Subject: Power supply for our next rack server

We build rack servers and need a hot-swap power supply module, about 500,000 a year. Two sit side by side in the back of each server and share the load. Either must carry the server alone, and a failed one must not drag down its partner. A technician swaps one with the server running: cord out, module out, one hand, no tools.

It takes 100 to 240 V through an ordinary 10 A cord (IEC 60320 C13) and gives 750 W at 12 V, within 5%, plus 2 A of 12 V standby. A mains gap of 10 ms must pass unnoticed. At full load on 100 V it may shed 100 W at most. It moves its own air, from the server side out at the back, from 35 °C and no more than 15 K warmer. IEC 62368-1 applies.

The bay exists. It takes a case 86.4 wide, 38.5 high (both ±0.4) and 190.5 mm long (±5); its roof is 40.4 above its floor. The board connector takes a card edge 83.5 wide and 1.6 thick, projecting 11, underside 8 above the floor, with 2 x 32 contacts at 2.54: per side 13 for 12 V, 13 return, 6 signals. A key 2.8 wide, 35.2 from the left side, reaches 5 below the case top and 9 behind its front edge. The left wall has a catch slot, 20 high at mid-height, 2.5 deep, ending 186.2 behind the front edge.

Nothing may stand out more than 45 mm at the back. Mass: 1.0 kg at most. It must bear a pull of 100 N, and release under 5 to 20 N of thumb.

We aim at 48 euros ex works. The maker is an electronics manufacturer with board lines, presses, machining, moulding, die casting, welding and painting, and the usual suppliers of extrusions, windings, rubber and standard parts.

The designer's answer:

**What the bay leaves me**

750 W at 12 V is 62.5 A. The connector gives 26 contacts each way, so 2.4 A a contact. On 100 V I expect 85 W of loss, and carrying that away at a 15 K rise takes 85 / (1.15 x 1005 x 0.015) = 4.9 litres of air a second.

Height is the scarce thing. The board's underside is fixed at 8 mm and its top at 9.6. Under a 1 mm roof that leaves 27.9 mm for parts.

**Where the fan goes**

The board fills the front end almost from wall to wall, so a 40 mm fan cannot stand there above it. It goes at the back and draws air through the module. A 40 mm fan is still taller than the case. A 30 mm fan would fit inside, but its frame has 0.56 of the area, so the same air would move 1.8 times as fast and cost about three times the pressure. I keep 40 x 40 x 28 and let it through the floor and the top. It spans 0.2 to 40.2 mm, under a roof at 40.4. A 35 degree ramp on the cover, its tip at 40.3, leads it under the roof.

The fan's annulus is 752 mm². The grille gets two rows of seven windows, 882 mm² together, so that it isn't the narrower of the two.

The mains inlet shares the back panel. Lying flat, its 31 mm flange would leave 3.5 mm beside the fan. Upright it takes 24 and leaves 10.5 mm for one leg of the handle and the lamp. A tail of the board reaches back between inlet and fan and carries the mains plug.

**Live side and safe side**

Behind the card edge comes the 12 V side, then the mains side. Both transformers straddle the border, their pin rows 29 and 13 mm apart. I want at least 6.4 mm of creepage across the border and keep 8 mm free of copper. The controllers stand on two upright cards along the right wall, one for each side, with 8.5 mm between their ends.

The chain is a filter, a bridge, a boost stage that holds 390 V, a resonant half bridge and synchronous rectifiers. MOSFETs in the output are to block reverse current, so that a failed module cannot load its partner; they and the rectifiers aren't in the model yet. A share line trims the output between 11.7 and 12.4 V. A 30 W flyback gives 2.5 A of standby.

For the 10 ms gap the converter draws about 800 W, or 8 J. A 390 uF capacitor that is 20% low, caught at the trough of its ripple, falls from 380 to 305 V. The half bridge must then give 1.3 times its normal gain. The can, 25 x 50, lies down, since it could not stand.

The boost choke is 32 mm across and would hit the roof if it stood on the board. It hangs in a window, from 3.8 to 35.8 mm above the case's underside.

Bridge, boost switch, boost diode and half-bridge switches lose 33 W. I could clamp them to the case, but then the board could not run at full load before it is in the case. I could also give each its own sink, with more pieces to fix. One aluminium extrusion, 19 x 25 x 78, takes all five and three board screws. Its fins are 15 mm deep with gaps of 3.1, which extrudes easily. The sink is live, so film 0.25 thick lines the case.

Two bars of tinned copper carry the output. The current passes two legs of 7.5 x 1 at a time, which is 4.2 A/mm².

**A case that costs little**

A die-cast aluminium case would be lighter but has a slower cycle and needs trimming. At 48 euros I choose two pressings from pre-galvanised coil, which need no paint and earth each other. The sheet is 1.0 mm. The case holds about 49,000 mm² of it, so 1.5 mm would add 190 g and take the module from 0.9 to 1.09 kg, over the limit.

The base is floor, left wall and back panel; the cover is top, right wall and grille. The right side stays open for the board. Screws all round would be slow, so three hooks on the cover slide 4 mm onto noses of the base, and four countersunk M3 screws hold the rest. The threads sit in drawn collars, 2.1 mm long, for four turns. A notch in the cover's front edge passes the bay's key; upside down, the module stops against it.

Two phosphor bronze fingers on top stand 41 mm high. The roof presses them down by 0.6, so they earth the case and take up play.

**Catch and handle**

A pivoted lever with a coil spring would need a pin and more assembly. I use one riveted leaf of half-hard stainless, 0.9 x 14, with two ramped teeth that stand 2 mm out of the wall. Its window in the panel stops it after 3.0 mm. There the teeth have moved about 2.5 mm and are clear of the slot. With the thumb 58 mm from the root, a plain strip takes 12 N if it bends from its root and 7 N if it bends from the first rivet; the folds at the teeth add a little. The stress is about 12 x 58 / 1.89 = 370 MPa, under a yield of 760. A leaf of 1.2 mm could need 27 N. The button is 30 mm high, so the thumb reaches it above or below the neighbouring module's handle.

The handle is moulded in glass-filled nylon and projects 36.5 mm. Its bar spans 43.3 mm between leg centres. 100 N in the middle gives 1,083 Nmm, or about 46 MPa in a rounded 6 x 4.4 section; when moist, this nylon breaks at about 100. One leg is screwed to the panel, the other to an ear of the base. The panel is tongued into the left wall and into that ear, so they help to hold it.

**Making and assembly**

The volume pays for progressive dies for base, cover, leaf, fingers and bars, and for moulds for handle and button. Liners, labels and the fan's gasket are cut with steel-rule dies. Fan, inlet, wound parts, semiconductors and screws are bought.

All large parts and both cards are soldered to the main board in one wave, and the board is tested before it meets the case. Standoffs, earth stud and latch go into the base, then handle and liner. The board comes down 10.5 mm to the right, clear of the base's screw ears, moves left under them and is screwed down. Earth lead, inlet, lamp and fan follow; the earth lead goes under a nut and the others plug in, so nothing is soldered in the case. Fingers and liner go on the cover, and the cover closes it.

**Check against the brief**

- Case 86.4 x 38.5 x 190.5 and card edge 83.5 x 1.6, projecting 11: met as drawn. The ramp has only 0.1 mm under the roof and the fan 0.2, so their heights must be held closer than the case's ±0.4.
- Contacts: 32 at 2.54 span 78.7 mm between the outer centres and fit the edge; the copper is to be checked against the pin-out.
- Key and catch slot: met as drawn, with 0.2 mm on each side of the key and 0.2 behind the teeth. The places of the notch and the teeth must also be held closer than ±0.4.
- Projection at the back: met, 36.5 mm.
- Mass: met by estimate, 0.9 kg.
- 750 W within 5% on 100 to 240 V, sharing and blocking: to be tested, once the rectifiers and blocking MOSFETs have their places on the board. Standby: rated 2.5 A, to be tested.
- 10 ms gap: the capacitor keeps 305 V by calculation; whether the converter's gain suffices there is to be tested.
- 10 A cord: met by estimate. 750 W, 24 W of standby and 85 W of loss draw 8.6 A at 100 V.
- Heat: estimated 85 W, to be tested. I expect about 7.6 l/s, which is a rise of 10 K.
- IEC 62368-1: to be tested.
- Pull of 100 N: the handle's bar holds by calculation; its two fixings, the panel, the ear and, while latched, the catch are to be tested.
- Thumb force: 7 to 12 N by calculation, to be confirmed.
- Swap without tools: met. By one hand, with a neighbour's handle beside the button, and with the server running: to be tested.
- 48 euros: not costed. Coil steel, one sink, a single-leaf catch and plugged leads serve it.

Some weak spots remain. On 100 V at full load the boost switch may reach 120 to 130 °C inside, where such parts are usually rated for 150. This is an estimate to be tested and stays open; if it runs hotter, it needs a switch of lower resistance or a larger sink. There are no seals, so dust passes through with the air. Input power is not metered.

design.py (build123d, millimetres) builds the pieces and their assembly, and ends with product, the parts list, where each made piece names the folder of its shop programs. Its other words: bodies: what moves as one, the first standing still; joins: how the copies of a body hold; joints: a tree, each at 0 in the pose drawn; stops: copies that meet at the end of a range; cables: drawn only; order: each copy with the way it comes from, and how far; show: about six seconds of the product at work; part_of: the larger machine; in_place: wound, tied or threaded where it sits; limbs: a latch, tab or flap that bends as part of its piece; yearly: how many are made in a year; spec: the ratings, loads, sizes and flows of such a product; tools: tool points with their payload. Part 1 of 2:

FILE: design.py
"""Hot-swap server power supply, 12 V, 750 W. Case pieces have their origin at the front left bottom corner."""
from math import cos, radians, sin, tan

from build123d import *


# Case
W, L, H = 86.4, 190.5, 38.5
T, R = 1.0, 1.0  # sheet, inside bend radius
B = R + T  # from an outside face to the end of its bend
GAP, RELIEF = 0.1, 1.2
ROOF = H - T
FLANGE_W, SCREW_EAR_W = 4.5, 10.5  # along the top of the left wall
WALL_SCREWS = [(6.5, y) for y in (48, 124, 171)]
PANEL_SCREW, TAB_W = (37.7, 185), 8.6
COVER_SCREWS = WALL_SCREWS + [PANEL_SCREW]
SCREW_HEAD, SCREW_HOLE, COLLAR_H = 5.2, 3.8, 1.1  # the collars give four turns of M3
WASHER_D, WASHERS_T = 6, 1.3  # the spring and flat washers of the M3 pan screws
LIP_X, LIP_H = W - T - GAP, 6.5  # outer face and height of the base's right lip
POST_Y = (7.6, 12)  # the leg of the grille's return, which stands on the lip
HOOKS_Y, HOOK_L, HOOK_R, HOOK_Z, HOOK_H, HOOK_SLIDE = (24, 88, 148), 6, 0.8, 2.4, 5.4, 4  # the cover curls round the lip's noses
DIMPLES_Y, DIMPLE_D, DIMPLE_Z = (14, 42, 70, 106, 134, 162), 2, 4.3  # on the lip; the cover's wall springs against them
TONGUE_W, TONGUE_Z, WALL_END = 2.4, 31.6, L + 1.6  # the fan panel is tongued into both walls

# Grille and key notch
WINDOW_W, WINDOW_H, WINDOW_PITCH, WINDOW_X, WINDOWS = 9.5, 6.9, 11.1, 11.1, 7
WINDOW_ROWS, SHORT_WINDOW, SHORT_H, GRILLE_Z = (20.2, 28.3), 2, 3.5, 17.2
KEY_X, KEY_MOUTH, KEY_W, KEY_HEAD, KEY_L, KEY_Z = 35.2, 5.2, 3.2, 6.4, 9.4, 33.1
RETURN_R, RETURN_L, SIDE_HOLE, SIDE_HOLE_AT = 0.8, 4, 2.2, (5.3, 22.2)

# Fan 40 x 40 x 28, holes 32 apart
FAN, FAN_L, FAN_PITCH, FAN_BORE, FAN_HUB, FAN_FLANGE, BLADES = 40, 28, 32, 37.4, 21, 4, 5
FAN_X, FAN_Z, ISOLATOR_T, ISOLATOR_SQUEEZE = 63, 20.2, 1, 0.15
FAN_BACK, FAN_TOP = L - T - ISOLATOR_T + ISOLATOR_SQUEEZE, FAN_Z + FAN / 2
FAN_HOLES = [(i * FAN_PITCH / 2, j * FAN_PITCH / 2) for i in (-1, 1) for j in (-1, 1)]
FAN_CUT, FAN_SCREW_HOLE = FAN + 0.6, 4.1
FLOOR_CUT, FLOOR_CUT_Y = 38.6, 160.2  # the fan is let into the floor
GUARD_HUB, SPOKES, SPOKE_W = 15, 8, 1.5
RAMP_W, RAMP_Y, RAMP_L, RAMP_ANGLE = 37, 157.3, 3.3, 35  # its tip stands 0.1 above the fan

# Spring fingers and labels. The bay's roof, 40.4 high, clears the ramp and presses the fingers down by 0.6
FINGER_T, FINGER_W, FINGER_L, FINGER_H, FINGER_CREST, FINGER_FOOT = 0.08, 4.5, 10.4, 2.5, 1.6, 0.8
FINGERS_X, FINGER_Y = (FAN_X - 8.7, FAN_X + 8.7), 148.8
FINGER_SLOT, JAW_L, JAW_PLAY = 1.2, 2, 0.2  # the jaws are longer than their slots are wide
LABEL_T, RATING_LABEL, RATING_AT, SERIAL_LABEL, SERIAL_AT = 0.1, (46.5, 115.5), (59, 83.5), (11, 34), (26.2, 146)

# Fan panel: IEC 60320 C14 inlet, lamp, handle, latch and earth stud
INLET_X, INLET_CUT, INLET_DEPTH, INLET_TAB = 20.5, (27.5, 20), 16, 8
INLET_PINS = {"live": (-7, -2), "neutral": (7, -2), "earth": (0, 2)}
LAMP_AT, LAMP_HOLE, LAMP_IN, EARTH_AT = (37.7, 28.5), 5, 3, (36.5, 177)
HANDLE_OUT, HANDLE_W, HANDLE_T, HANDLE_X = 36.5, 6, 4.4, PANEL_SCREW[0]
HANDLE_SPAN = LIP_X - T - 0.3 - HANDLE_W / 2 - HANDLE_X
FOOT_T, FOOT_DROP, BOSS_D, BOSS_L, BOSS_Y, PILOT, EAR_H = 3, 6.5, 7, 8.5, 5, 2.5, 12
LEAF_T, LEAF_W, LEAF_Y, LEAF_L, LEAF_PAD, JOGGLE, JOGGLE_ANGLE = 0.9, 14, 146, 64, 21, 1.6, 25
RIVETS_Y, RIVET_D, RIVET_HEAD = (-16.5, -8.5), 2.6, 4
TOOTH_Y, TOOTH_L, TOOTH_OUT, LATCH_SWING = 31, 9, 2, 3.8
TOOTH_Z = LEAF_W / 2 + 1.5 * LEAF_T
LATCH_STOP = round(T + JOGGLE + LEAF_T + (L - LEAF_Y) * tan(radians(LATCH_SWING)), 1)
BUTTON_Y, BUTTON_L, BUTTON_W, BUTTON_T = 58, 17, 30, 3.5  # it stands 13 above and below the handle of a neighbour
STRAP_W, STRAP_T, STRAP_Y = 12, 1.5, 18

# Main board and its card edge: 2 x 32 contacts at 2.54
BOARD_T, BOARD_Z, BOARD_L, BOARD_X = 1.6, 8, 159.5, 82.5
EDGE_W, EDGE_OUT, CONTACT_PITCH = 83.5, 11, 2.54
DECK = BOARD_Z + BOARD_T
BOARD_STEP, BOARD_TAIL = (3.9, 120, 163), (27, 42.2, 171.5)  # clear of the latch, and out between inlet and fan
STANDOFFS = [(76.5, 6), (8, 13), (8, 154.5), (76.5, 154.5), (26, 44.7), (78.3, 68.5)]
BAR_W, BAR_L, BAR_H, BAR_T, BAR_LEG, BAR_LEG_X = 20, 10, 2, 1, 7.5, 6.25
LINER_T, LINER_END, COVER_LINER_AT = 0.25, 160, (11.5, 42)

# Upright cards along the right wall: rear end and length, but for a front edge
CARD_T, CARD_H, CARD_X = 1.2, 25, 81.5
MANAGEMENT_CARD, PRIMARY_CARD = (65, 62), (120, 46.5)
HEADER_REACH, HEADER_Z = 2.5, 3.5
HEADER_X = CARD_X - CARD_T - HEADER_REACH

# Heat sink, with its devices and board screws; it ends 8 before the fan and lies beside its hub
SINK_X, SINK_Y, SINK_W, SINK_L, SINK_H, SPINE, SINK_BEVEL = 39, 114, 19, 78, 25, 4, 2
FIN, FIN_PITCH, FINS = 1.1, 4.2, 5
SINK_SCREWS = [(SINK_X + 9, y) for y in (81, 113, 141)]
DEVICE_Z = SINK_H - 1.5 * FIN_PITCH - FIN / 2  # between two fins
DEVICES_Y = LOW_Y, HIGH_Y, DIODE_Y, BOOST_Y, BRIDGE_Y = 89, 100.5, 112, 123.5, 141.5
BRIDGE_T, TAB_T = 3.5, 2.6
GBU, TO220F = (22, 18.5, 5.6, BRIDGE_T, BRIDGE_T), (10.2, 15.9, 3.3, 4.7, TAB_T)  # width, height, hole from the top, body, tab

# Ring chokes as wound: diameter, width and the height of the axis over the board. The boost choke hangs in a window
FILTER_RING, BOOST_RING, BOOST_WINDOW = (25, 14, 13), (32, 19, 10.2), (20, 25.6)

# Leads of the large parts as x, y, thickness and, if flat, width
LEAD_L, LEAD_PLAY, PLUG_H, CARD_PLUG_H = 3, 0.3, 16.5, 8.2
SWITCH_LEADS = [(-2.8, 2.54, 0.8), (-6.6, 0, 0.8), (-2.8, -2.54, 0.8)]  # the drain is cranked forward for creepage
DIODE_LEADS = SWITCH_LEADS[::2]
BRIDGE_LEADS = [(-2.1, 5.08 * k, 1.2) for k in (1.5, 0.5, -0.5, -1.5)]
TRANSFORMER_LEADS = [(-9.5, 14.5, 1.2), (8.5, 14.5, 1.2)] + [(x, -14.5, 1.2, 7) for x in (-11, 0, 11)]
STANDBY_LEADS = [(x, 6.5, 0.7) for x in (-7.5, -2.5, 2.5, 7.5)] + [(-5, -6.5, 0.7), (5, -6.5, 0.7)]
BOOST_LEADS = [(x, y, 1) for y in (-14.8, 14.8) for x in (3, -3)]  # the rear two only hold its cradle
FILTER_LEADS = [(-7.5, 4, 1), (7.5, 4, 1), (7.5, -4, 1), (-7.5, -4, 1)]
OUTPUT_LEADS = [(0, 3.8, 3), (0, -3.8, 3)]
BULK_LEADS = [(5, 27.5, 1), (-5, 27.5, 1)]
FUSE_LEADS = [(7.5, 0, 0.8), (0, 0, 0.8)]
MAINS_LEADS = [(3.96, 0, 1.4), (-3.96, 0, 1.4)]
BAR_LEADS = [(i * BAR_LEG_X, j * (BAR_L - BAR_T) / 2, BAR_T, BAR_LEG + 0.6) for j in (-1, 1) for i in (-1, 1)]
MANAGEMENT_LEADS = [(0, k * 1.27, 0.4) for k in range(22)]
PRIMARY_LEADS = [(0, k * 2, 0.5) for k in range(13) if k not in (2, 3)]  # a gap sets the floating pair apart
FAN_LEADS, LAMP_LEADS = [(x, 0, 0.5) for x in (-3, -1, 1, 3)], [(x, 0, 0.5) for x in (-1, 1)]
MANAGEMENT_NETS = "VR A1 A0 ALERT PRESENT A2 PSOK IMON SDA PSON SCL SBO KP KN HOT RTN RTN VSB COIL ACOK FBK ON"
PRIMARY_NETS = "HB GH GL CSX FB VCC PG VSNS GP DIS RN"
FITTED = {  # reference: place on the main board, leads
    "BB1": ((32.6, 4.8), BAR_LEADS), "BB2": ((58.6, 4.8), BAR_LEADS),
    "T1": ((57.5, 56), TRANSFORMER_LEADS), "T2": ((13, 56), STANDBY_LEADS),
    "FL1": ((18, 129.5), FILTER_LEADS), "L1": ((69.5, 134), BOOST_LEADS), "L2": ((73, 16), OUTPUT_LEADS),
    "C1": ((16.5, 91), BULK_LEADS), "BR1": ((SINK_X, BRIDGE_Y), BRIDGE_LEADS), "D1": ((SINK_X, DIODE_Y), DIODE_LEADS),
    "Q1": ((SINK_X, BOOST_Y), SWITCH_LEADS), "Q2": ((SINK_X, HIGH_Y), SWITCH_LEADS), "Q3": ((SINK_X, LOW_Y), SWITCH_LEADS),
    "J2": ((HEADER_X, 32), MANAGEMENT_LEADS), "J3": ((HEADER_X, 78), PRIMARY_LEADS),
    "J4": ((35.5, 166), MAINS_LEADS), "F1": ((26, 152.6), FUSE_LEADS)}
FAN_SOCKET, LAMP_SOCKET = ((27, 15.5), FAN_LEADS), ((37, 15.5), LAMP_LEADS)  # on the management card

UP = (Align.CENTER, Align.CENTER, Align.MIN)
DOWN = (Align.CENTER, Align.CENTER, Align.MAX)


def outline(*corners):
    """A polygon; a third number rounds that corner."""
    with BuildSketch() as shape:
        Polygon(*[c[:2] for c in corners], align=None)
        for x, y, radius in (c for c in corners if len(c) == 3):
            fillet(shape.vertices().sort_by_distance((x, y, 0))[0], radius)
    return shape.sketch


def strip(points, width, radius):
    """A band of even width about a middle line, with the given radius inside its corners."""
    points = [Vector(p) for p in points]
    normals = [(b - a).normalized().rotate(Axis.Z, 90) for a, b in zip(points, points[1:])]
    sides = {1: [], -1: []}
    for point, before, after in zip(points, normals[:1] + normals, normals + normals[-1:]):
        turn = round(before.cross(after).Z, 6)
        for side, corners in sides.items():
            x, y, _ = point + (before + after) * side * width / 2 / (1 + before.dot(after))
            corners.append((x, y, radius if turn * side > 0 else radius + width) if turn else (x, y))
    return outline(*sides[-1], *sides[1][::-1])


def bend(start, along, corner, t=T, r=R):
    """A quarter bend whose axis runs from start by along, and whose outside looks toward corner."""
    with BuildPart() as quarter:
        with BuildSketch(Plane(start, x_dir=corner, z_dir=along)):
            Circle(r + t)
            Circle(r, mode=Mode.SUBTRACT)
            Polygon((0, 0), (9, -9), (9, 9), align=None, mode=Mode.INTERSECT)
        extrude(amount=Vector(along).length)
    return quarter.part


def leads(table, play=0):
    """The section of a part's leads, or with play their holes."""
    with BuildSketch() as shape:
        for x, y, d, *width in table:
            with Locations((x, y)):
                SlotOverall(width[0] + play, d + play) if width else Circle((d + play) / 2)
    return shape.sketch


def make_base():
    edge, back, top = LIP_X - B, L - B, ROOF - B  # where the bends begin
    end = back - RELIEF
    gaps = [(y - HOOK_SLIDE - 0.4, y + HOOK_L + 0.4) for y in HOOKS_Y]
    tab_l, tab_r = PANEL_SCREW[0] - TAB_W / 2, PANEL_SCREW[0] + TAB_W / 2
    fan_l, cut_l, cut_r = FAN_X - FAN / 2, FAN_X - FLOOR_CUT / 2, FAN_X + FLOOR_CUT / 2
    ear_low, ear_top, ear_end = (H - EAR_H) / 2, (H + EAR_H) / 2, L + BOSS_Y + 4.5
    with BuildPart() as base:
        with BuildSketch():  # floor
            add(outline((B, 0), (edge, 0), (edge, end), (cut_r, end), (cut_r, FLOOR_CUT_Y, 0.5), (cut_l, FLOOR_CUT_Y, 0.5), (cut_l, end, 0.5),
                        (fan_l - RELIEF, end, 0.5), (fan_l - RELIEF, back), (B + RELIEF, back), (B + RELIEF, end, 0.5), (B, end)))
            for y0, y1 in gaps:
                with Locations((edge, (y0 + y1) / 2)):
                    Rectangle(2 * HOOK_R, y1 - y0, mode=Mode.SUBTRACT)
            with Locations(*STANDOFFS):
                Circle(4.2 / 2, mode=Mode.SUBTRACT)
            with Locations(EARTH_AT):
                Circle(3 / 2, mode=Mode.SUBTRACT)
        extrude(amount=T)

        add(bend((B, 0, B), (0, end, 0), (-1, 0, -1)))
        with BuildSketch(Plane.YZ):  # left wall
            add(outline((0, B), (end, B), (end, B + RELIEF, 0.5), (WALL_END, B + RELIEF, 0.5), (WALL_END, top - RELIEF, 0.5),
                        (end, top - RELIEF, 0.5), (end, top), (0, top)))
            with Locations(*[(L, H / 2 + side * TOOTH_Z) for side in (-1, 1)]):
                SlotOverall(2 * (L - LEAF_Y - TOOTH_Y + 1), LEAF_T + 0.8, mode=Mode.SUBTRACT)
            with Locations((L - T / 2, TONGUE_Z)):
                add(tongue_slot(), mode=Mode.SUBTRACT)
        extrude(amount=T)
        with Locations(*[Plane((0, LEAF_Y + y, H / 2), z_dir=(-1, 0, 0)) for y in RIVETS_Y]):
            CounterSinkHole(RIVET_D / 2, RIVET_HEAD / 2, T, 90)

        add(bend((B, B, top), (0, end - B, 0), (-1, 0, 1)))
        with BuildSketch(Plane.XY.offset(ROOF)):  # top flange with its screw ears
            ears = [c for _, y in WALL_SCREWS for c in ((FLANGE_W, y - 4, 1), (SCREW_EAR_W, y - 4, 2), (SCREW_EAR_W, y + 4, 2), (FLANGE_W, y + 4, 1))]
            add(outline((B, B), (FLANGE_W, B, 1), *ears, (FLANGE_W, end, 1), (B, end)))
        extrude(amount=-T)

        for y0, y1 in zip([0] + [g[1] for g in gaps], [g[0] for g in gaps] + [end]):  # right lip
            add(bend((edge, y0, B), (0, y1 - y0, 0), (1, 0, -1)))
            nose = y0 - HOOK_SLIDE
            front = [(nose, LIP_H, 1), (nose, B + GAP, 1), (y0 - RELIEF, B + GAP, 0.4), (y0 - RELIEF, B + RELIEF, 0.5), (y0, B + RELIEF, 0.5)] if y0 else [(0, LIP_H, 1)]
            rear = [(y1, LIP_H, 1)] if y1 < end else [
                (end, ear_low, 1), (ear_end, ear_low, 3), (ear_end, ear_top, 3), (L - FAN_L, ear_top, 2), (L - FAN_L, LIP_H, 1)]
            with BuildSketch(Plane.YZ.offset(LIP_X)):
                add(outline((y0, B), (y1, B), *rear, *front))
                with Locations((L + BOSS_Y, H / 2)):
                    Circle(3.3 / 2, mode=Mode.SUBTRACT)
                with Locations((L - T / 2, H / 2)):
                    add(tongue_slot(), mode=Mode.SUBTRACT)
            extrude(amount=-T)
        with Locations(*[Plane((LIP_X - T, y, DIMPLE_Z), z_dir=(1, 0, 0)) for y in DIMPLES_Y]):
            Cylinder(DIMPLE_D / 2, T + GAP, align=UP)
            Cylinder(DIMPLE_D / 2, GAP, align=UP, mode=Mode.SUBTRACT)

        add(bend((B + RELIEF, back, B), (fan_l - B - 2 * RELIEF, 0, 0), (0, 1, -1)))
        with BuildSketch(Plane.XZ.offset(-L)):  # fan panel
            left, right, low, high, notch = T + GAP, LIP_X - T - GAP, B + RELIEF, ROOF - GAP, TOOTH_Z + 1.2
            add(outline((B + RELIEF, B), (fan_l - RELIEF, B), (fan_l - RELIEF, low, 0.5), (fan_l, low, 0.5), (fan_l, FAN_TOP - FAN, 2),
                        (right, FAN_TOP - FAN, 3), (right, high, 0.5),
                        (FAN_X + FAN / 2, high, 0.5), (FAN_X + FAN / 2, FAN_TOP, 2), (tab_r + RELIEF, FAN_TOP, 3),
                        (tab_r + RELIEF, top - T, 0.5), (tab_r, top - T, 0.5), (tab_r, top), (tab_l, top), (tab_l, top - T, 0.5),
                        (tab_l - RELIEF, top - T, 0.5), (tab_l - RELIEF, high, 0.5), (left, high, 0.5),
                        (left, H / 2 + notch, 0.5), (LATCH_STOP, H / 2 + notch, 0.5), (LATCH_STOP, H / 2 - notch, 0.5),
                        (left, H / 2 - notch, 0.5), (left, low, 0.5), (B + RELIEF, low, 0.5)))
            with Locations((left, TONGUE_Z), (right, H / 2)):
                RectangleRounded(2 * T, TONGUE_W, 0.3)
            with Locations((INLET_X, H / 2)):
                RectangleRounded(*INLET_CUT, 1.5, rotation=90, mode=Mode.SUBTRACT)
            with Locations(LAMP_AT):
                Circle(LAMP_HOLE / 2, mode=Mode.SUBTRACT)
            with Locations((FAN_X, FAN_Z)):
                add(guard_windows(), mode=Mode.SUBTRACT)
                with Locations(*FAN_HOLES):
                    Circle(FAN_SCREW_HOLE / 2, mode=Mode.SUBTRACT)
        extrude(amount=T)

        add(bend((tab_l, back, top), (TAB_W, 0, 0), (0, 1, 1)))
        with BuildSketch(Plane.XY.offset(ROOF)):  # screw tab beside the fan
            add(outline((tab_l, back), (tab_l, PANEL_SCREW[1] - 4, 2), (tab_r, PANEL_SCREW[1] - 4, 2), (tab_r, back)))
        extrude(amount=-T)

        collars = [Plane((x, y, ROOF), z_dir=(0, 0, -1)) for x, y in COVER_SCREWS]
        with Locations(*collars, Plane((HANDLE_X, L, H / 2 - FOOT_DROP), z_dir=(0, -1, 0))):  # tapped M3
            Cylinder((3 + T) / 2, T + COLLAR_H, align=UP)
            Cylinder(3 / 2, T + COLLAR_H, align=UP, mode=Mode.SUBTRACT)
    return base.part


def tongue_slot():
    with BuildSketch() as slot:
        RectangleRounded(T + 2 * GAP, TONGUE_W + 4 * GAP, 0.2)
    return slot.sketch


def guard_windows():
    with BuildSketch() as windows:
        Circle(FAN_BORE / 2 - 0.2)
        Circle(GUARD_HUB / 2, mode=Mode.SUBTRACT)
        with PolarLocations(FAN / 4, SPOKES):
            Rectangle(FAN / 2, SPOKE_W, mode=Mode.SUBTRACT)
        fillet(windows.vertices(), 0.8)
    return windows.sketch

def make_cover():
    left, edge, top, face_end = T + GAP, W - B, H - B, LIP_X - T - RETURN_R
    corner = B + RELIEF
    key_l, key_r = KEY_X - KEY_MOUTH / 2, KEY_X + KEY_MOUTH / 2
    ramp_root = RAMP_Y - (R + T / 2) * tan(radians(RAMP_ANGLE / 2)) - T / 2
    with BuildPart() as cover:
        with BuildSketch(Plane.XY.offset(H)):  # top, with the key notch and the fan's cut-out
            cut_l, cut_r, neck = FAN_X - FAN_CUT / 2, FAN_X + FAN_CUT / 2, KEY_L - 3
            add(outline((left, B), (key_l, B), (KEY_X - KEY_W / 2, B + 1, 1), (KEY_X - KEY_W / 2, neck, 0.5),
                        (KEY_X - KEY_HEAD / 2, neck, 1), (KEY_X - KEY_HEAD / 2, KEY_L, 1), (KEY_X + KEY_HEAD / 2, KEY_L, 1),
                        (KEY_X + KEY_HEAD / 2, neck, 1), (KEY_X + KEY_W / 2, neck, 0.5), (KEY_X + KEY_W / 2, B + 1, 1), (key_r, B),
                        (face_end, B), (face_end, corner, 0.8), (edge, corner), (edge, L), (cut_r, L), (cut_r, ramp_root, 0.5),
                        (cut_l, ramp_root, 0.5), (cut_l, L, 1), (left, L, 1)))
            with Locations(*[(x, FINGER_Y) for x in FINGERS_X]), GridLocations(0, FINGER_L + FINGER_SLOT - 2 * JAW_PLAY, 1, 2):
                RectangleRounded(FINGER_W + 0.5, FINGER_SLOT, 0.2, mode=Mode.SUBTRACT)
        extrude(amount=-T)
        with Locations(*[(x, y, H) for x, y in COVER_SCREWS]):
            CounterSinkHole(SCREW_HOLE / 2, SCREW_HEAD / 2, T, 90)

        with BuildSketch(Plane.YZ.offset(FAN_X)):  # ramp that leads the fan into the bay
            tip = Vector(RAMP_Y, H - T / 2) + Vector(RAMP_L, 0).rotate(Axis.Z, RAMP_ANGLE)
            add(strip([(ramp_root, H - T / 2), (RAMP_Y, H - T / 2), tip], T, R))
        extrude(amount=RAMP_W / 2, both=True)

        add(bend((edge, corner, top), (0, L - corner, 0), (1, 0, 1)))
        with BuildSketch(Plane.YZ.offset(W)):  # right wall
            add(outline((T, HOOK_Z, 1), (L, HOOK_Z, 1), (L, top), (corner, top), (corner, top - 0.8, 0.6), (T, top - 0.8, 0.6)))
            with Locations(SIDE_HOLE_AT):
                RectangleRounded(SIDE_HOLE, SIDE_HOLE, 0.5, mode=Mode.SUBTRACT)
        extrude(amount=-T)
        for y in HOOKS_Y:
            for side in (1, -1):
                add(bend((W - T - HOOK_R, y, HOOK_Z), (0, HOOK_L, 0), (side, 0, -1), r=HOOK_R))
            with BuildSketch(Plane.YZ.offset(W - T - 2 * HOOK_R)):
                add(outline((y, HOOK_Z), (y + HOOK_L, HOOK_Z), (y + HOOK_L, HOOK_H, 1), (y, HOOK_H, 1)))
            extrude(amount=-T)

        for x0, x1 in ((left, key_l), (key_r, face_end)):
            add(bend((x0, B, top), (x1 - x0, 0, 0), (0, -1, 1)))
        with BuildSketch(Plane.XZ):  # grille
            add(outline((left, top), (left, 27.5), (left + 0.9, 25.5), (left + 0.9, GRILLE_Z, 1), (face_end, GRILLE_Z), (face_end, top),
                        (key_r, top), (key_r, KEY_Z, 0.5), (key_l, KEY_Z, 0.5), (key_l, top)))
            for row, z in enumerate(WINDOW_ROWS):
                for k in range(WINDOWS):
                    height = SHORT_H if (row, k) == (1, SHORT_WINDOW) else WINDOW_H
                    with Locations((WINDOW_X + k * WINDOW_PITCH, z + height / 2)):
                        RectangleRounded(WINDOW_W, height, 0.5, mode=Mode.SUBTRACT)
        extrude(amount=-T)
        add(bend((face_end, T + RETURN_R, GRILLE_Z), (0, 0, top - RELIEF - GRILLE_Z), (1, -1, 0), r=RETURN_R))
        with BuildSketch(Plane.YZ.offset(LIP_X)):  # the grille's return, inside the wall
            add(outline((T + RETURN_R, GRILLE_Z), (POST_Y[0], GRILLE_Z, 1), (POST_Y[0], LIP_H, 1), (POST_Y[1], LIP_H, 1),
                        (POST_Y[1], GRILLE_Z + 3.5, 2), (RETURN_L, GRILLE_Z + 3.5, 0.5), (RETURN_L, top - RELIEF, 0.5), (T + RETURN_R, top - RELIEF)))
        extrude(amount=-T)
    return cover.part


def make_spring_finger(folded=True):
    """An arch whose legs go through two slots and are folded under the cover; its feet slide apart as the bay presses it down."""
    end, under, over = FINGER_L / 2, -T - GAP, FINGER_T / 2
    half = [(FINGER_CREST / 2, FINGER_H), (end - FINGER_FOOT, over), (end, over)]
    half += [(end, under), (end - JAW_L, under)] if folded else [(end, under - JAW_L + 0.15)]
    with BuildPart() as finger:
        with BuildSketch(Plane.YZ):
            add(strip([(-y, z) for y, z in half[::-1]] + half, FINGER_T, 0.3))
        extrude(amount=FINGER_W / 2, both=True)
    return finger.part


def make_latch_leaf():
    """Origin on the left wall's inside, at the root of the free arm."""
    half, step = LEAF_T / 2, JOGGLE / tan(radians(JOGGLE_ANGLE))
    start, end, root = TOOTH_Y - 5, TOOTH_Y + TOOTH_L, JOGGLE - LEAF_T
    with BuildPart() as leaf:
        with BuildSketch():
            add(strip([(half, -LEAF_PAD), (half, -1 - step), (JOGGLE + half, -1), (JOGGLE + half, LEAF_L)], LEAF_T, 2 * LEAF_T))
        extrude(amount=LEAF_W / 2, both=True)
        ends = leaf.edges().filter_by(Axis.X).group_by(Axis.Y)
        fillet(ends[0] + ends[-1], 2)
        for side in (-1, 1):  # a shoulder that rests on the wall, a ramp, and a square back
            add(bend((root, start, side * LEAF_W / 2), (0, end - start, 0), (1, 0, side), LEAF_T, LEAF_T))
            with BuildSketch(Plane.XY.offset(side * TOOTH_Z)):
                add(outline((root, start), (0, start, 0.4), (0, TOOTH_Y), (-T - TOOTH_OUT, end - 1.5, 1), (-T - TOOTH_OUT, end, 0.4), (root, end)))
            extrude(amount=half, both=True)
        with BuildSketch(Plane.YZ):
            with Locations(*[(y, 0) for y in RIVETS_Y]):
                Circle(RIVET_D / 2)
            with Locations((BUTTON_Y, 0)):
                Circle(2)  # keys the button
        extrude(amount=JOGGLE + LEAF_T, mode=Mode.SUBTRACT)
    return leaf.part


def make_latch_button():
    """Moulded over the leaf's tip, about the leaf's origin."""
    middle = JOGGLE + LEAF_T / 2
    with BuildPart() as button:
        with BuildSketch(Plane.YZ.offset(middle)):
            with Locations((BUTTON_Y, 0)):
                RectangleRounded(BUTTON_L, BUTTON_W, 3)
        extrude(amount=BUTTON_T / 2, both=True, taper=3)
        faces = button.faces().sort_by(Axis.X)
        fillet(faces[0].edges() + faces[-1].edges(), 0.8)
        with BuildSketch(Plane.YZ.offset(middle - BUTTON_T / 2)):  # thumb ribs
            with Locations((BUTTON_Y, 0)), GridLocations(2.5, 0, 5, 1):
                SlotOverall(BUTTON_W - 5, 1.2, rotation=90)
        extrude(amount=-0.4, taper=20)
        add(make_latch_leaf(), mode=Mode.SUBTRACT)
    return button.part


def make_handle():
    """Origin where the inner leg meets the fan panel."""
    bar = HANDLE_OUT - HANDLE_W / 2
    with BuildPart() as handle:
        with BuildSketch():
            add(strip([(0, -2), (0, bar), (HANDLE_SPAN, bar), (HANDLE_SPAN, BOSS_Y)], HANDLE_W, 5))
        extrude(amount=HANDLE_T / 2, both=True, taper=2)
        faces = handle.faces().sort_by(Axis.Z)
        fillet([e for e in faces[0].edges() + faces[-1].edges() if -1 < e.center().Y != BOSS_Y], 1)
        with BuildSketch():  # foot
            RectangleRounded(TAB_W, 2 * FOOT_T, 0.8)
        extrude(amount=-FOOT_DROP - TAB_W / 2, taper=0.6)
        split(bisect_by=Plane.XZ, keep=Keep.BOTTOM)
        with BuildSketch(Plane.XZ):
            with Locations((0, -FOOT_DROP)):
                Circle(3.4 / 2)
        extrude(amount=-FOOT_T, mode=Mode.SUBTRACT)
        with Locations(Plane((LIP_X - T - HANDLE_X, BOSS_Y, 0), z_dir=(-1, 0, 0))):  # boss, screwed to the base's ear
            Cylinder(BOSS_D / 2, BOSS_L, align=UP)
            Cylinder(PILOT / 2, BOSS_L, align=UP, mode=Mode.SUBTRACT)
        fillet(handle.edges().filter_by(GeomType.CIRCLE).filter_by(lambda e: e.radius == BOSS_D / 2).sort_by(Axis.X)[0], 1)
    return handle.part


def make_fan_isolator():
    """A rubber gasket between the fan and its panel."""
    with BuildPart() as isolator:
        with BuildSketch():
            RectangleRounded(FAN, FAN, 3)
            Circle(FAN_BORE / 2 - 0.2, mode=Mode.SUBTRACT)
            with Locations(*FAN_HOLES):
                Circle(FAN_SCREW_HOLE / 2, mode=Mode.SUBTRACT)
        extrude(amount=ISOLATOR_T)
    return isolator.part


def make_liner():
    half = LINER_T / 2
    with BuildPart() as liner:
        with BuildSketch(Plane.XZ.offset(-0.3)):
            add(strip([(T + half, 28), (T + half, T + half), (BOARD_X - half, T + half), (BOARD_X - half, LIP_H)], LINER_T, R - LINER_T))
        extrude(amount=0.3 - LINER_END)
        with Locations((0, 0, LIP_H)):  # clears the card edge and the grille
            Box(W, 8, H, align=UP, mode=Mode.SUBTRACT)
        with Locations((0, LEAF_Y, DECK + 1)):  # clears the latch
            Box(8, 2 * (LEAF_PAD + 1), H, align=UP, mode=Mode.SUBTRACT)
        with Locations(*STANDOFFS):
            Cylinder(4.6 / 2, 2 * B, mode=Mode.SUBTRACT)
    return liner.part


def film(size, thickness, radius):
    with BuildPart() as sheet:
        with BuildSketch():
            RectangleRounded(*size, radius)
        extrude(amount=thickness)
    return sheet.part


def make_cover_liner():
    """Lines the right wall and the top as far as the fan, and passes under the fingers' jaws and slots."""
    (left, front), right, top = COVER_LINER_AT, W - T - LINER_T / 2, ROOF - 1.5 * LINER_T
    with BuildPart() as liner:
        with BuildSketch(Plane.XZ.offset(-front)):
            add(strip([(left, top), (right, top), (right, LIP_H + 0.5)], LINER_T, R - LINER_T))
        extrude(amount=front - LINER_END)
    return liner.part


def make_rating_label():
    return film(RATING_LABEL, LABEL_T, 1.5)


def make_serial_label():
    return film(SERIAL_LABEL, LABEL_T, 0.8)


def make_bus_bar():
    """Origin on the board's top."""
    y, z = (BAR_L - BAR_T) / 2, BAR_H - BAR_T / 2
    with BuildPart() as bar:
        with BuildSketch(Plane.YZ):
            add(strip([(-y, -LEAD_L), (-y, z), (y, z), (y, -LEAD_L)], BAR_T, 0.8))
        extrude(amount=BAR_W / 2, both=True)
        Box(2 * BAR_LEG_X - BAR_LEG, 2 * BAR_L, LEAD_L, align=DOWN, mode=Mode.SUBTRACT)
        fillet(bar.edges().filter_by(Axis.Y).group_by(Axis.Z)[0], 0.5)
    return bar.part


def sink_profile():
    with BuildSketch() as profile:  # the bevel keeps it from the devices' pads
        add(outline((0, SINK_BEVEL), (SINK_BEVEL, 0), (SINK_W, 0), (SINK_W, SPINE), (SPINE, SPINE), (SPINE, SINK_H), (0, SINK_H)))
        with Locations(*[(0, SINK_H - FIN - k * FIN_PITCH) for k in range(FINS)]):
            Rectangle(SINK_W, FIN, align=Align.MIN)
        fillet(profile.vertices(), 0.5)
    return profile.sketch


def make_long_heat_sink():
    with BuildPart() as sink:
        with BuildSketch(Plane.XZ):
            add(sink_profile())
        extrude(amount=SINK_L / 2, both=True)
        with Locations(*[Plane((0, y - SINK_Y, DEVICE_Z), z_dir=(1, 0, 0)) for y in DEVICES_Y], *[Pos(x - SINK_X, y - SINK_Y) for x, y in SINK_SCREWS]):
            Cylinder(3 / 2, SPINE + 1, align=UP, mode=Mode.SUBTRACT)  # tapped M3
    return sink.part


def make_main_board():
    left, right = (W - EDGE_W) / 2, (W + EDGE_W) / 2
    (step_x, step_y, step_end), (tail_l, tail_r, tail_end) = BOARD_STEP, BOARD_TAIL
    with BuildPart() as board:
        with BuildSketch():
            add(outline((left, -EDGE_OUT, 1), (right, -EDGE_OUT, 1), (right, 3, 1), (BOARD_X, 3, 1), (BOARD_X, BOARD_L, 1),
                        (tail_r, BOARD_L, 1), (tail_r, tail_end, 1), (tail_l, tail_end, 1), (tail_l, step_end, 1),
                        (step_x, step_end, 1), (step_x, step_y, 1), (left, step_y, 1)))
            with Locations(FITTED["L1"][0]):
                RectangleRounded(*BOOST_WINDOW, 1, mode=Mode.SUBTRACT)
            with Locations(*STANDOFFS, *SINK_SCREWS):
                Circle(3.2 / 2, mode=Mode.SUBTRACT)
            for place, table in FITTED.values():
                with Locations(place):
                    add(leads(table, LEAD_PLAY), mode=Mode.SUBTRACT)
        extrude(amount=BOARD_T)
    return board.part


def card_leads(card, reference):
    """Where a header's pins pass through its card, whose x runs forward from its rear end."""
    (_, y0), table = FITTED[reference]
    return [(card[0] - y0 - y, HEADER_Z, d) for _, y, d in table]


def upright_card(card, reference, *sockets):
    with BuildPart() as board:
        with BuildSketch():
            RectangleRounded(card[1], CARD_H, 1, align=Align.MIN)
            add(leads(card_leads(card, reference), LEAD_PLAY), mode=Mode.SUBTRACT)
            for place, table in sockets:
                with Locations(place):
                    add(leads(table, LEAD_PLAY), mode=Mode.SUBTRACT)
        extrude(amount=CARD_T)
    return board.part


def make_management_card():
    return upright_card(MANAGEMENT_CARD, "J2", FAN_SOCKET, LAMP_SOCKET)


def make_primary_card():
    return upright_card(PRIMARY_CARD, "J3")


# Bought parts on the main board, with their origin on its top

def angled_header(table):
    (_, pitch, pin), length = table[1], table[-1][1]
    with BuildPart() as header:
        with Locations((HEADER_REACH - 1, length / 2, HEADER_Z)):
            Box(2, length + pitch, 2)
        with BuildSketch(*[Plane.XZ.offset(-y) for _, y, _ in table]):
            add(strip([(0, -LEAD_L), (0, HEADER_Z), (HEADER_REACH + CARD_T + 0.7, HEADER_Z)], pin, 0.2))
        extrude(amount=pin / 2, both=True)
    return header.part


def on_leads(body, table, height=1, length=LEAD_L):
    with BuildPart() as part:
        with BuildSketch(Plane.XY.offset(-length)):
            add(leads(table))
        extrude(amount=length + height)
        add(body)
    return part.part


def make_mains_connector():
    """JST VH header, drawn as one with the plug of the inlet's leads."""
    with BuildPart() as body:
        Box(11.8, 8.5, 3.2, align=UP)
        Box(11.8, 7, PLUG_H, align=UP)
    return on_leads(body.part, MAINS_LEADS)


def card_connector(table):
    """JST PH side-entry header, drawn as one with its plug, which is drawn off upward."""
    with BuildPart() as body:
        with Locations((0, -1.4)):
            Box(2 * len(table) + 2, 7.6, 4.8, align=(Align.CENTER, Align.MIN, Align.MIN))
            Box(2 * len(table) + 1.4, CARD_PLUG_H + 1.4, 4.5, align=(Align.CENTER, Align.MIN, Align.MIN))
    return on_leads(body.part, table, length=CARD_T + 0.8)


def make_fuse():
    """A 5 x 20 cartridge with wire ends; it stands upright in a sleeve, its upper wire bent down beside it."""
    pitch, _, wire = FUSE_LEADS[0]
    with BuildPart() as body:
        with Locations((0, 0, 0.5)):
            Cylinder(5.6 / 2, 21.5, align=UP)
        with BuildSketch(Plane.XZ):
            add(strip([(0, 21), (0, 24), (pitch, 24), (pitch, 0.5)], wire, 1))
        extrude(amount=wire / 2, both=True)
    return on_leads(body.part, FUSE_LEADS)


def power_package(table, width, height, hole, thickness, tab):
    """A fully insulated package whose back lies on the sink."""
    top, step = DEVICE_Z + hole, DEVICE_Z - 3.4
    with BuildPart() as body:
        with BuildSketch(Plane.XZ):
            add(outline((0, top - height), (0, top), (-tab, top), (-tab, step), (-thickness, step), (-thickness, top - height)))
        extrude(amount=width / 2, both=True)
        with Locations(Plane((0, 0, DEVICE_Z), z_dir=(1, 0, 0))):
            Cylinder(3.2 / 2, 2 * thickness, mode=Mode.SUBTRACT)
        for x, y, d in table:
            if x < -thickness:  # a lead that is cranked forward
                with Locations((x - 0.5, y, top - height)):
                    Box(-x - 2, 1, 1, align=(Align.MIN, Align.CENTER, Align.CENTER))
    return on_leads(body.part, table, top - height + 0.2)


def transformer(table, side, height):
    with BuildPart() as body:
        Box(side, side * 0.9 if side < 30 else side, 2, align=UP)  # pin plate
        Box(side, side * 0.55, height, align=UP)  # ferrite halves
        with Locations((0, 0, height / 2 + 1)):
            Cylinder(side * 0.42, height * 0.6)  # winding
    return on_leads(body.part, table)


def ring_choke(table, diameter, width, height, turn=0):
    with BuildPart() as ring:
        with BuildSketch(Plane.YZ):
            with Locations((0, height)):
                Circle(diameter / 2)
                Circle(diameter / 6, mode=Mode.SUBTRACT)
        extrude(amount=width / 2, both=True)
        fillet(ring.edges().filter_by(GeomType.CIRCLE), diameter / 8)
        Box(width, diameter, 1.5, align=UP)  # cradle
    return on_leads(ring.part.rotate(Axis.Z, turn), table)


def make_output_choke_core():
    with BuildPart() as core:
        Cylinder(6, 10, align=UP)
        Cylinder(4.2, 23, align=UP)
    return on_leads(core.part, OUTPUT_LEADS)


def make_output_choke_winding():
    """Two turns of four wires side by side, drawn as rings."""
    with BuildPart() as winding:
        with BuildSketch(Plane.XZ):
            with Locations(*[(5, 10.8 + 1.5 * k) for k in range(8)]):
                Circle(0.8)
        revolve()
    return winding.part


def make_bulk_capacitor():
    with BuildPart() as can:
        with Locations(Plane((0, 0, 12.5), z_dir=(0, 1, 0))):
            Cylinder(12.5, 50)
        fillet(can.edges().filter_by(GeomType.CIRCLE), 1)
        with Locations(*[(x, y - 1, 12.5) for x, y, _ in BULK_LEADS]):
            Box(1.5, 3.5, 1.5)
    return on_leads(can.part, BULK_LEADS, 12.5)


# Other bought parts

def make_fan_frame():
    """The outlet face lies on z = 0; motor and bearings are left inside."""
    with BuildPart() as frame:
        with BuildSketch():
            RectangleRounded(FAN, FAN, 3)
        extrude(amount=FAN_L)
        with BuildSketch(Plane.XY.offset(FAN_FLANGE)):  # pockets between the corner posts
            Rectangle(FAN + 1, FAN - 9)
            Rectangle(FAN - 9, FAN + 1)
            with Locations(*FAN_HOLES):
                Circle(3, mode=Mode.SUBTRACT)
            Circle(FAN / 2 - 0.2, mode=Mode.SUBTRACT)
        extrude(amount=FAN_L - 2 * FAN_FLANGE, mode=Mode.SUBTRACT)
        with BuildSketch():
            Circle(FAN_BORE / 2)
            with Locations(*FAN_HOLES):
                Circle(3.5 / 2)
        extrude(amount=FAN_L, mode=Mode.SUBTRACT)
        with BuildSketch():  # motor base and struts
            Circle(FAN_HUB / 2)
            with PolarLocations(FAN_BORE / 4 + 0.5, 4, 45):
                Rectangle(FAN_BORE / 2, SPOKE_W)
        extrude(amount=FAN_FLANGE)
    return frame.part


def make_fan_rotor():
    low, height = FAN_FLANGE + 0.4, FAN_L - FAN_FLANGE - 1.4
    with BuildPart() as blade:
        for radius, lean in ((FAN_HUB / 2 - 3, 60), (FAN_BORE / 2, 42)):
            with BuildSketch(Plane((radius, 0, low + height / 2), (0, cos(radians(lean)), sin(radians(lean))), (1, 0, 0))):
                Rectangle(0.7 * height / sin(radians(lean)), 0.9)
        loft()
        Cylinder(FAN_BORE / 2 - 0.6, FAN_L, align=UP, mode=Mode.INTERSECT)
    with BuildPart() as rotor:
        with Locations((0, 0, low)):
            Cylinder(FAN_HUB / 2, height, align=UP)
        fillet(rotor.edges().sort_by(Axis.Z)[-1], 2)
        with PolarLocations(0, BLADES):
            add(blade.part)
    return rotor.part


def make_inlet():
    """IEC 60320 C14; the flange's back lies on z = 0."""
    width, height = INLET_CUT
    with BuildPart() as inlet:
        with BuildSketch():
            RectangleRounded(31, 24, 2)
        extrude(amount=3)
        with BuildSketch():
            RectangleRounded(width - 0.4, height - 0.4, 2)
        extrude(amount=-INLET_DEPTH)
        with BuildSketch(Plane.XY.offset(3)):
            Polygon((-12.2, -8.2), (12.2, -8.2), (12.2, 3.3), (7.3, 8.2), (-7.3, 8.2), (-12.2, 3.3), align=None)
        extrude(amount=-17, mode=Mode.SUBTRACT)
        for name, (x, y) in INLET_PINS.items():
            with Locations((x, y, -14)):
                Box(2, 4, 15 if name == "earth" else 12, align=UP)
            with Locations((x, y, -INLET_DEPTH)):
                Box(0.8, 6.3, INLET_TAB, align=DOWN)
        with BuildSketch(Plane.XZ):  # snaps
            Polygon((0, -T - GAP), (width / 2 + 0.8, -T - GAP), (width / 2 - 0.5, -7), (0, -7), align=None)
            Rectangle(width - 2, 2 * INLET_DEPTH, mode=Mode.SUBTRACT)
            mirror(about=Plane.YZ)
        extrude(amount=4, both=True)
    return inlet.part


def make_lamp():
    with BuildPart() as lamp:
        with BuildSketch(Plane.XZ):
            add(outline((0, 0), (1.9, 0), (1.9, 1), (1.5, 1), (1.5, 5.2, 1.4), (0, 5.2)))
        revolve()
        with Locations((-1.25, 0), (1.25, 0)):
            Box(0.5, 0.5, 4, align=DOWN)
    return lamp.part

def make_lamp_holder():
    """Snaps into the panel from outside; the lamp's flange snaps into its groove. The bezel's back lies on z = 0."""
    r, groove = LAMP_HOLE / 2 - 0.05, -LAMP_IN
    with BuildPart() as holder:
        with BuildSketch(Plane.XZ):
            add(outline((1.55, 1), (3.2, 1, 0.5), (3.2, 0), (r, 0), (r, -T), (r + 0.4, -T), (r, groove), (r, groove - 1.5), (1.95, groove - 1.5),
                        (1.55, groove), (1.95, groove), (1.95, groove + 1.05), (1.55, groove + 1.05)))
        revolve()
        with PolarLocations(0, 2, angular_range=180):
            Box(2 * LAMP_HOLE, 0.8, 2 * LAMP_IN, align=DOWN, mode=Mode.SUBTRACT)
    return holder.part


def make_cord_strap():
    with BuildPart() as strap:
        with BuildSketch(Plane.XZ):
            RectangleRounded(HANDLE_W + 2 * STRAP_T, HANDLE_T + 2 * STRAP_T, 2)
            RectangleRounded(HANDLE_W, HANDLE_T, 0.5, mode=Mode.SUBTRACT)
        extrude(amount=STRAP_W / 2, both=True)
    return strap.part


def screw(profile, top):
    """A turned profile with a cross recess in its top."""
    with BuildPart() as body:
        with BuildSketch(Plane.XZ):
            add(outline(*profile))
        revolve()
        with BuildSketch(Plane.XZ, Plane.YZ):
            Polygon((-1.5, top), (0, top - 1.8), (1.5, top), align=None)
        extrude(amount=0.35, both=True, mode=Mode.SUBTRACT)
    return body.part


def pan_screw(d, length, head, height, washers=0):
    """Origin on the work; captive washers are one ring under the head."""
    ring = [(WASHER_D / 2, 0), (WASHER_D / 2, washers)] if washers else []
    top, tip = washers + height, washers - length
    return screw([(0, tip), (d / 2 - 0.3, tip), (d / 2, tip + 0.3), (d / 2, 0), *ring, (head / 2, washers), (head / 2, top, 0.55 * height), (0, top)], top)


def make_cover_screw():
    sunk = (SCREW_HEAD - SCREW_HOLE) / 2
    return screw([(0, -4), (1.5, -4), (1.5, -sunk), (SCREW_HOLE / 2, -sunk), (SCREW_HEAD / 2, 0), (0, 0)], 0)


def make_rivet():
    r, head, grip = RIVET_D / 2, RIVET_HEAD / 2, T + LEAF_T
    with BuildPart() as rivet:
        with BuildSketch(Plane.XZ):
            add(outline((0, 0), (head, 0), (r, r - head), (r, -grip), (head, -grip), (head, -grip - 1, 0.6), (0, -grip - 1)))
        revolve()
    return rivet.part


def bush(d, length, bore=0):
    with BuildPart() as body:
        Cylinder(d / 2, length, align=UP)
        if bore:
            Hole(bore / 2)
    return body.part


def make_nut():
    with BuildPart() as nut:
        with BuildSketch():
            RegularPolygon(5.5 / 2, 6, major_radius=False)
            Circle(3 / 2, mode=Mode.SUBTRACT)
        extrude(amount=2.4)
    return nut.part


def make_ring_terminal():
    with BuildPart() as terminal:
        with BuildSketch():
            Circle(5.7 / 2)
            Rectangle(5, 2.8, align=(Align.MIN, Align.CENTER))
            Circle(3.2 / 2, mode=Mode.SUBTRACT)
        extrude(amount=0.75)
        with Locations(Plane((4.2, 0, 1.65), z_dir=(1, 0, 0))):
            add(bush(3.3, 4.8, 1.8))
    return terminal.part


def fitted(reference):
    return Pos(*FITTED[reference][0], DECK)


def facing(x, y, z, direction, x_dir=None):
    return Location(Plane((x, y, z), x_dir=x_dir, z_dir=direction))


def card_place(card):
    return facing(CARD_X, card[0], DECK, (-1, 0, 0), (0, -1, 0))


def socket_place(socket):
    return card_place(MANAGEMENT_CARD) * Pos(*socket[0], CARD_T)


LEFT, RIGHT, FRONT, BACK, ABOVE, BELOW = (-1, 0, 0), (1, 0, 0), (0, -1, 0), (0, 1, 0), (0, 0, 1), (0, 0, -1)
LATCH_PLACE = Pos(T, LEAF_Y, H / 2)
FAN_PLACE = facing(FAN_X, FAN_BACK, FAN_Z, FRONT, (1, 0, 0))
INLET_PLACE = facing(INLET_X, L, H / 2, BACK, ABOVE)

if __name__ == "__main__":
    finger, bar, switch = make_spring_finger(), make_bus_bar(), power_package(SWITCH_LEADS, *TO220F)
    lock_screw, fan_screw, cover_screw = pan_screw(3, 8, 5.6, 2.4, WASHERS_T), pan_screw(3.9, 9.5, 7.4, 2.8), make_cover_screw()
    assembly = Compound(children=[
        make_base(),  # Base-1
        make_cover(),  # Cover-1
        *[Pos(x, y, H) * cover_screw for x, y in COVER_SCREWS],  # Cover screw
        *[Pos(x, FINGER_Y, H) * finger for x in FINGERS_X],  # Spring finger
        Pos(*RATING_AT, H) * make_rating_label(),  # Rating label-1
        Pos(*SERIAL_AT, H) * make_serial_label(),  # Serial label-1
        make_liner(),  # Liner-1
        make_cover_liner(),  # Cover liner-1
        LATCH_PLACE * make_latch_leaf(),  # Latch leaf-1
        LATCH_PLACE * make_latch_button(),  # Latch button-1
        *[facing(0, LEAF_Y + y, H / 2, LEFT) * make_rivet() for y in RIVETS_Y],  # Rivet
        Pos(HANDLE_X, L, H / 2) * make_handle(),  # Handle-1
        facing(HANDLE_X, L + FOOT_T - 0.05, H / 2 - FOOT_DROP, BACK) * lock_screw,  # Handle screw-1
        facing(LIP_X, L + BOSS_Y, H / 2, RIGHT) * pan_screw(3, 8, 6, 1),  # Ear screw-1
        Pos(HANDLE_X, L + STRAP_Y, H / 2) * make_cord_strap(),  # Cord strap-1
        facing(FAN_X, L - T, FAN_Z, FRONT, (1, 0, 0)) * make_fan_isolator(),  # Fan isolator-1
        FAN_PLACE * make_fan_frame(),  # Fan frame-1
        FAN_PLACE * make_fan_rotor(),  # Fan rotor-1
        *[facing(FAN_X + x, L, FAN_Z + z, BACK) * fan_screw for x, z in FAN_HOLES],  # Fan screw
        INLET_PLACE * make_inlet(),  # Mains inlet-1
        facing(LAMP_AT[0], L, LAMP_AT[1], BACK, (1, 0, 0)) * make_lamp_holder(),  # Lamp holder-1
        facing(LAMP_AT[0], L - LAMP_IN, LAMP_AT[1], BACK, (1, 0, 0)) * make_lamp(),  # Status lamp-1
        Pos(*EARTH_AT) * bush(3, 8),  # Earth stud-1
        Pos(*EARTH_AT, T) * Rot(0, 0, 180) * make_ring_terminal(),  # Earth terminal-1
        Pos(*EARTH_AT, T + 0.75) * bush(6, 0.4, 3.2),  # Toothed washer-1
        Pos(*EARTH_AT, T + 1.15) * make_nut(),  # Earth nut-1
        *[Pos(x, y) * bush(4.2, BOARD_Z, 3) for x, y in STANDOFFS],  # Standoff
        Pos(0, 0, BOARD_Z) * make_main_board(),  # Main board-1
        *[Pos(x, y, DECK) * lock_screw for x, y in STANDOFFS],  # Board screw
        *[fitted(r) * bar for r in ("BB1", "BB2")],  # Bus bar
        Pos(SINK_X, SINK_Y, DECK) * make_long_heat_sink(),  # Long heat sink-1
        *[facing(x, y, BOARD_Z, BELOW) * lock_screw for x, y in SINK_SCREWS],  # Sink screw
        fitted("BR1") * power_package(BRIDGE_LEADS, *GBU),  # Bridge rectifier-1
        fitted("D1") * power_package(DIODE_LEADS, *TO220F),  # Boost diode-1
        fitted("Q1") * switch,  # Boost MOSFET-1
        *[fitted(r) * switch for r in ("Q2", "Q3")],  # Power MOSFET
        facing(SINK_X - BRIDGE_T, BRIDGE_Y, DECK + DEVICE_Z, LEFT) * lock_screw,  # Device screw-1
        *[facing(SINK_X - TAB_T, y, DECK + DEVICE_Z, LEFT) * lock_screw for y in (BOOST_Y, DIODE_Y, HIGH_Y, LOW_Y)],  # Device screw
        fitted("T1") * transformer(TRANSFORMER_LEADS, 34, 25),  # Main transformer-1
        fitted("T2") * transformer(STANDBY_LEADS, 19, 16),  # Standby transformer-1
        fitted("FL1") * ring_choke(FILTER_LEADS, *FILTER_RING, 90),  # Filter choke-1
        fitted("L1") * ring_choke(BOOST_LEADS, *BOOST_RING),  # Boost choke-1
        fitted("L2") * make_output_choke_core(),  # Output choke-1
        fitted("L2") * make_output_choke_winding(),  # Output choke winding-1
        fitted("C1") * make_bulk_capacitor(),  # Bulk capacitor-1
        card_place(MANAGEMENT_CARD) * make_management_card(),  # Management card-1
        card_place(PRIMARY_CARD) * make_primary_card(),  # Primary card-1
        fitted("J2") * angled_header(MANAGEMENT_LEADS),  # Management header-1
        fitted("J3") * angled_header(PRIMARY_LEADS),  # Primary header-1
        fitted("F1") * make_fuse(),  # Fuse-1
        fitted("J4") * make_mains_connector(),  # Mains connector-1
        socket_place(FAN_SOCKET) * card_connector(FAN_LEADS),  # Fan connector-1
        socket_place(LAMP_SOCKET) * card_connector(LAMP_LEADS),  # Lamp connector-1
    ])


def made(name, material, finish, **more):
    return {name: {"folder": name.lower().replace(" ", "_"), "material": material, "finish": finish, **more}}


def bought(name, kind, material, finish, grams, **more):
    return {name: {"bought": kind, "material": material, "finish": finish, "grams": grams, **more}}


def screws(names, kind, grams, pitch, start, end):
    thread = {"male": True, "d": 3, "pitch": pitch, "from": [0, 0, start], "to": [0, 0, end]}
    return {name: {"bought": kind, "material": "steel", "finish": "nickel", "grams": grams, "threads": [thread]} for name in names}


def copies(name, *numbers):
    return [f"{name}-{k}" for k in numbers]


def put(names, way, travel=60):
    return {"put": [names] if isinstance(names, str) else names, "from": way, "travel": travel}


def cable(d, finish, *points):
    """A lead through the points, each given with its direction."""
    return {"d": d, "finish": finish, "through": [["case", list(p), list(way)] for p, way in points]}


def inlet_tab(name):
    return (INLET_PLACE * Pos(*INLET_PINS[name], 1 - INLET_DEPTH - INLET_TAB)).position


def mains_lead(name, pin, finish, *points):
    """From a tab of the inlet to the plug on the main board."""
    return cable(2.4, finish, (inlet_tab(name), FRONT), *points, ((fitted("J4") * Pos(*MAINS_LEADS[pin][:2], PLUG_H)).position, BELOW))


def card_lead(socket, pin, finish, *points):
    """From a plug on the management card, over the mains side; its insulation is reinforced."""
    return cable(1.1, finish, ((socket_place(socket) * Pos(socket[1][pin][0], CARD_PLUG_H, 2.5)).position, ABOVE), *points)


SOLDERED = ["Main transformer-1", "Standby transformer-1", "Filter choke-1", "Boost choke-1", "Bulk capacitor-1", "Fuse-1", "Mains connector-1",
            *copies("Bus bar", 1, 2)]
DEVICES = ["Bridge rectifier-1", "Boost MOSFET-1", "Boost diode-1", *copies("Power MOSFET", 1, 2)]
ON_CARD = ["Management header-1", "Fan connector-1", "Lamp connector-1"]
CLINCHED = [*copies("Standoff", *range(1, 7)), "Earth stud-1"]
FAN_NAME = "axial fan 40 x 40 x 28, 12 V 6 W 24.9 CFM 485 Pa, four wires with tacho and PWM"
CHOKE_NAME = "rod choke 0.3 uH 65 A"
LEAD_Z, LEAD_PITCH = 35.9, 1.15

product = {
    "name": "Hot-swap server power supply, 12 V 750 W",
    "yearly": 500000,
    "part_of": "rack server",
    "pieces": {
        **made("Base", "galvanised steel DX51D", "zinc steel"),
        **made("Cover", "galvanised steel DX51D", "zinc steel"),
        **made("Spring finger", "phosphor bronze", "phosphor bronze", flexible=True, set=True),  # spring temper; 400 MPa when pressed down to the ramp's height
        **made("Latch leaf", "stainless steel 304", "stainless steel"),  # rolled half hard, yield 760 MPa
        **made("Latch button", "PC-ABS V0", "#7a1f3d plastic"),
        **made("Handle", "PA6-GF30 V0", "black plastic"),
        **made("Fan isolator", "silicone", "black rubber"),
        **made("Liner", "PC V0", "black plastic", flexible=True),
        **made("Cover liner", "PC V0", "black plastic", flexible=True),
        **made("Rating label", "PET", "#f9a843 plastic"),
        **made("Serial label", "PET", "white plastic"),
        **made("Bus bar", "copper", "tin"),
        **made("Long heat sink", "aluminium 6063-T6", "aluminium"),
        **made("Main board", "FR4", "green"),
        **made("Management card", "FR4", "green"),
        **made("Primary card", "FR4", "green"),
        **bought("Fan frame", FAN_NAME, "PBT-GF30 V0", "black plastic", 27),
        **bought("Fan rotor", FAN_NAME, "PBT-GF30 V0", "black plastic", 15),
        **bought("Mains inlet", "IEC appliance inlet C14, 10 A, snap-in, 1 mm panel", "PA6 V0", "black plastic", 11),
        **bought("Main transformer", "resonant transformer PQ32, 16:1:1, 90 uH with 11 uH leakage, 750 W, loss 6 W", "ferrite", "#2a2a2c plastic", 95),
        **bought("Standby transformer", "flyback transformer EE19, 30 W, loss 1 W", "ferrite", "#2a2a2c plastic", 14),
        **bought("Filter choke", "common-mode choke 2 x 4 mH 10 A, 2 x 9 turns of 1.1 on a nanocrystalline ring 20 x 12.5 x 8", "ferrite", "copper", 20),
        **bought("Boost choke", "powder ring choke 600 uH unloaded, 270 uH at 12 A, 90 turns of 1.0 on a ring 27 x 14.7 x 11, loss 10 W", "ferrite", "copper", 70),
        **bought("Output choke", CHOKE_NAME, "ferrite", "black plastic", 9),
        **bought("Output choke winding", CHOKE_NAME, "copper", "copper", 5),
        **bought("Bulk capacitor", "electrolytic capacitor 390 uF 450 V, 25 x 50", "aluminium", "#3a2024 plastic", 40),
        **bought("Bridge rectifier", "bridge rectifier GBU 15 A 800 V, loss 14 W", "epoxy", "black plastic", 4),
        **bought("Boost diode", "SiC diode TO-220F 650 V 6 A, loss 4 W", "epoxy", "black plastic", 2),
        **bought("Boost MOSFET", "MOSFET TO-220F 600 V 0.06 ohm, loss 9 W", "epoxy", "black plastic", 2),
        **bought("Power MOSFET", "MOSFET TO-220F 600 V 0.1 ohm, loss 3 W", "epoxy", "black plastic", 2),
        **bought("Management header", "pin header 1x22, 1.27 mm pitch, angled", "PA6-GF30 V0", "black plastic", 1),
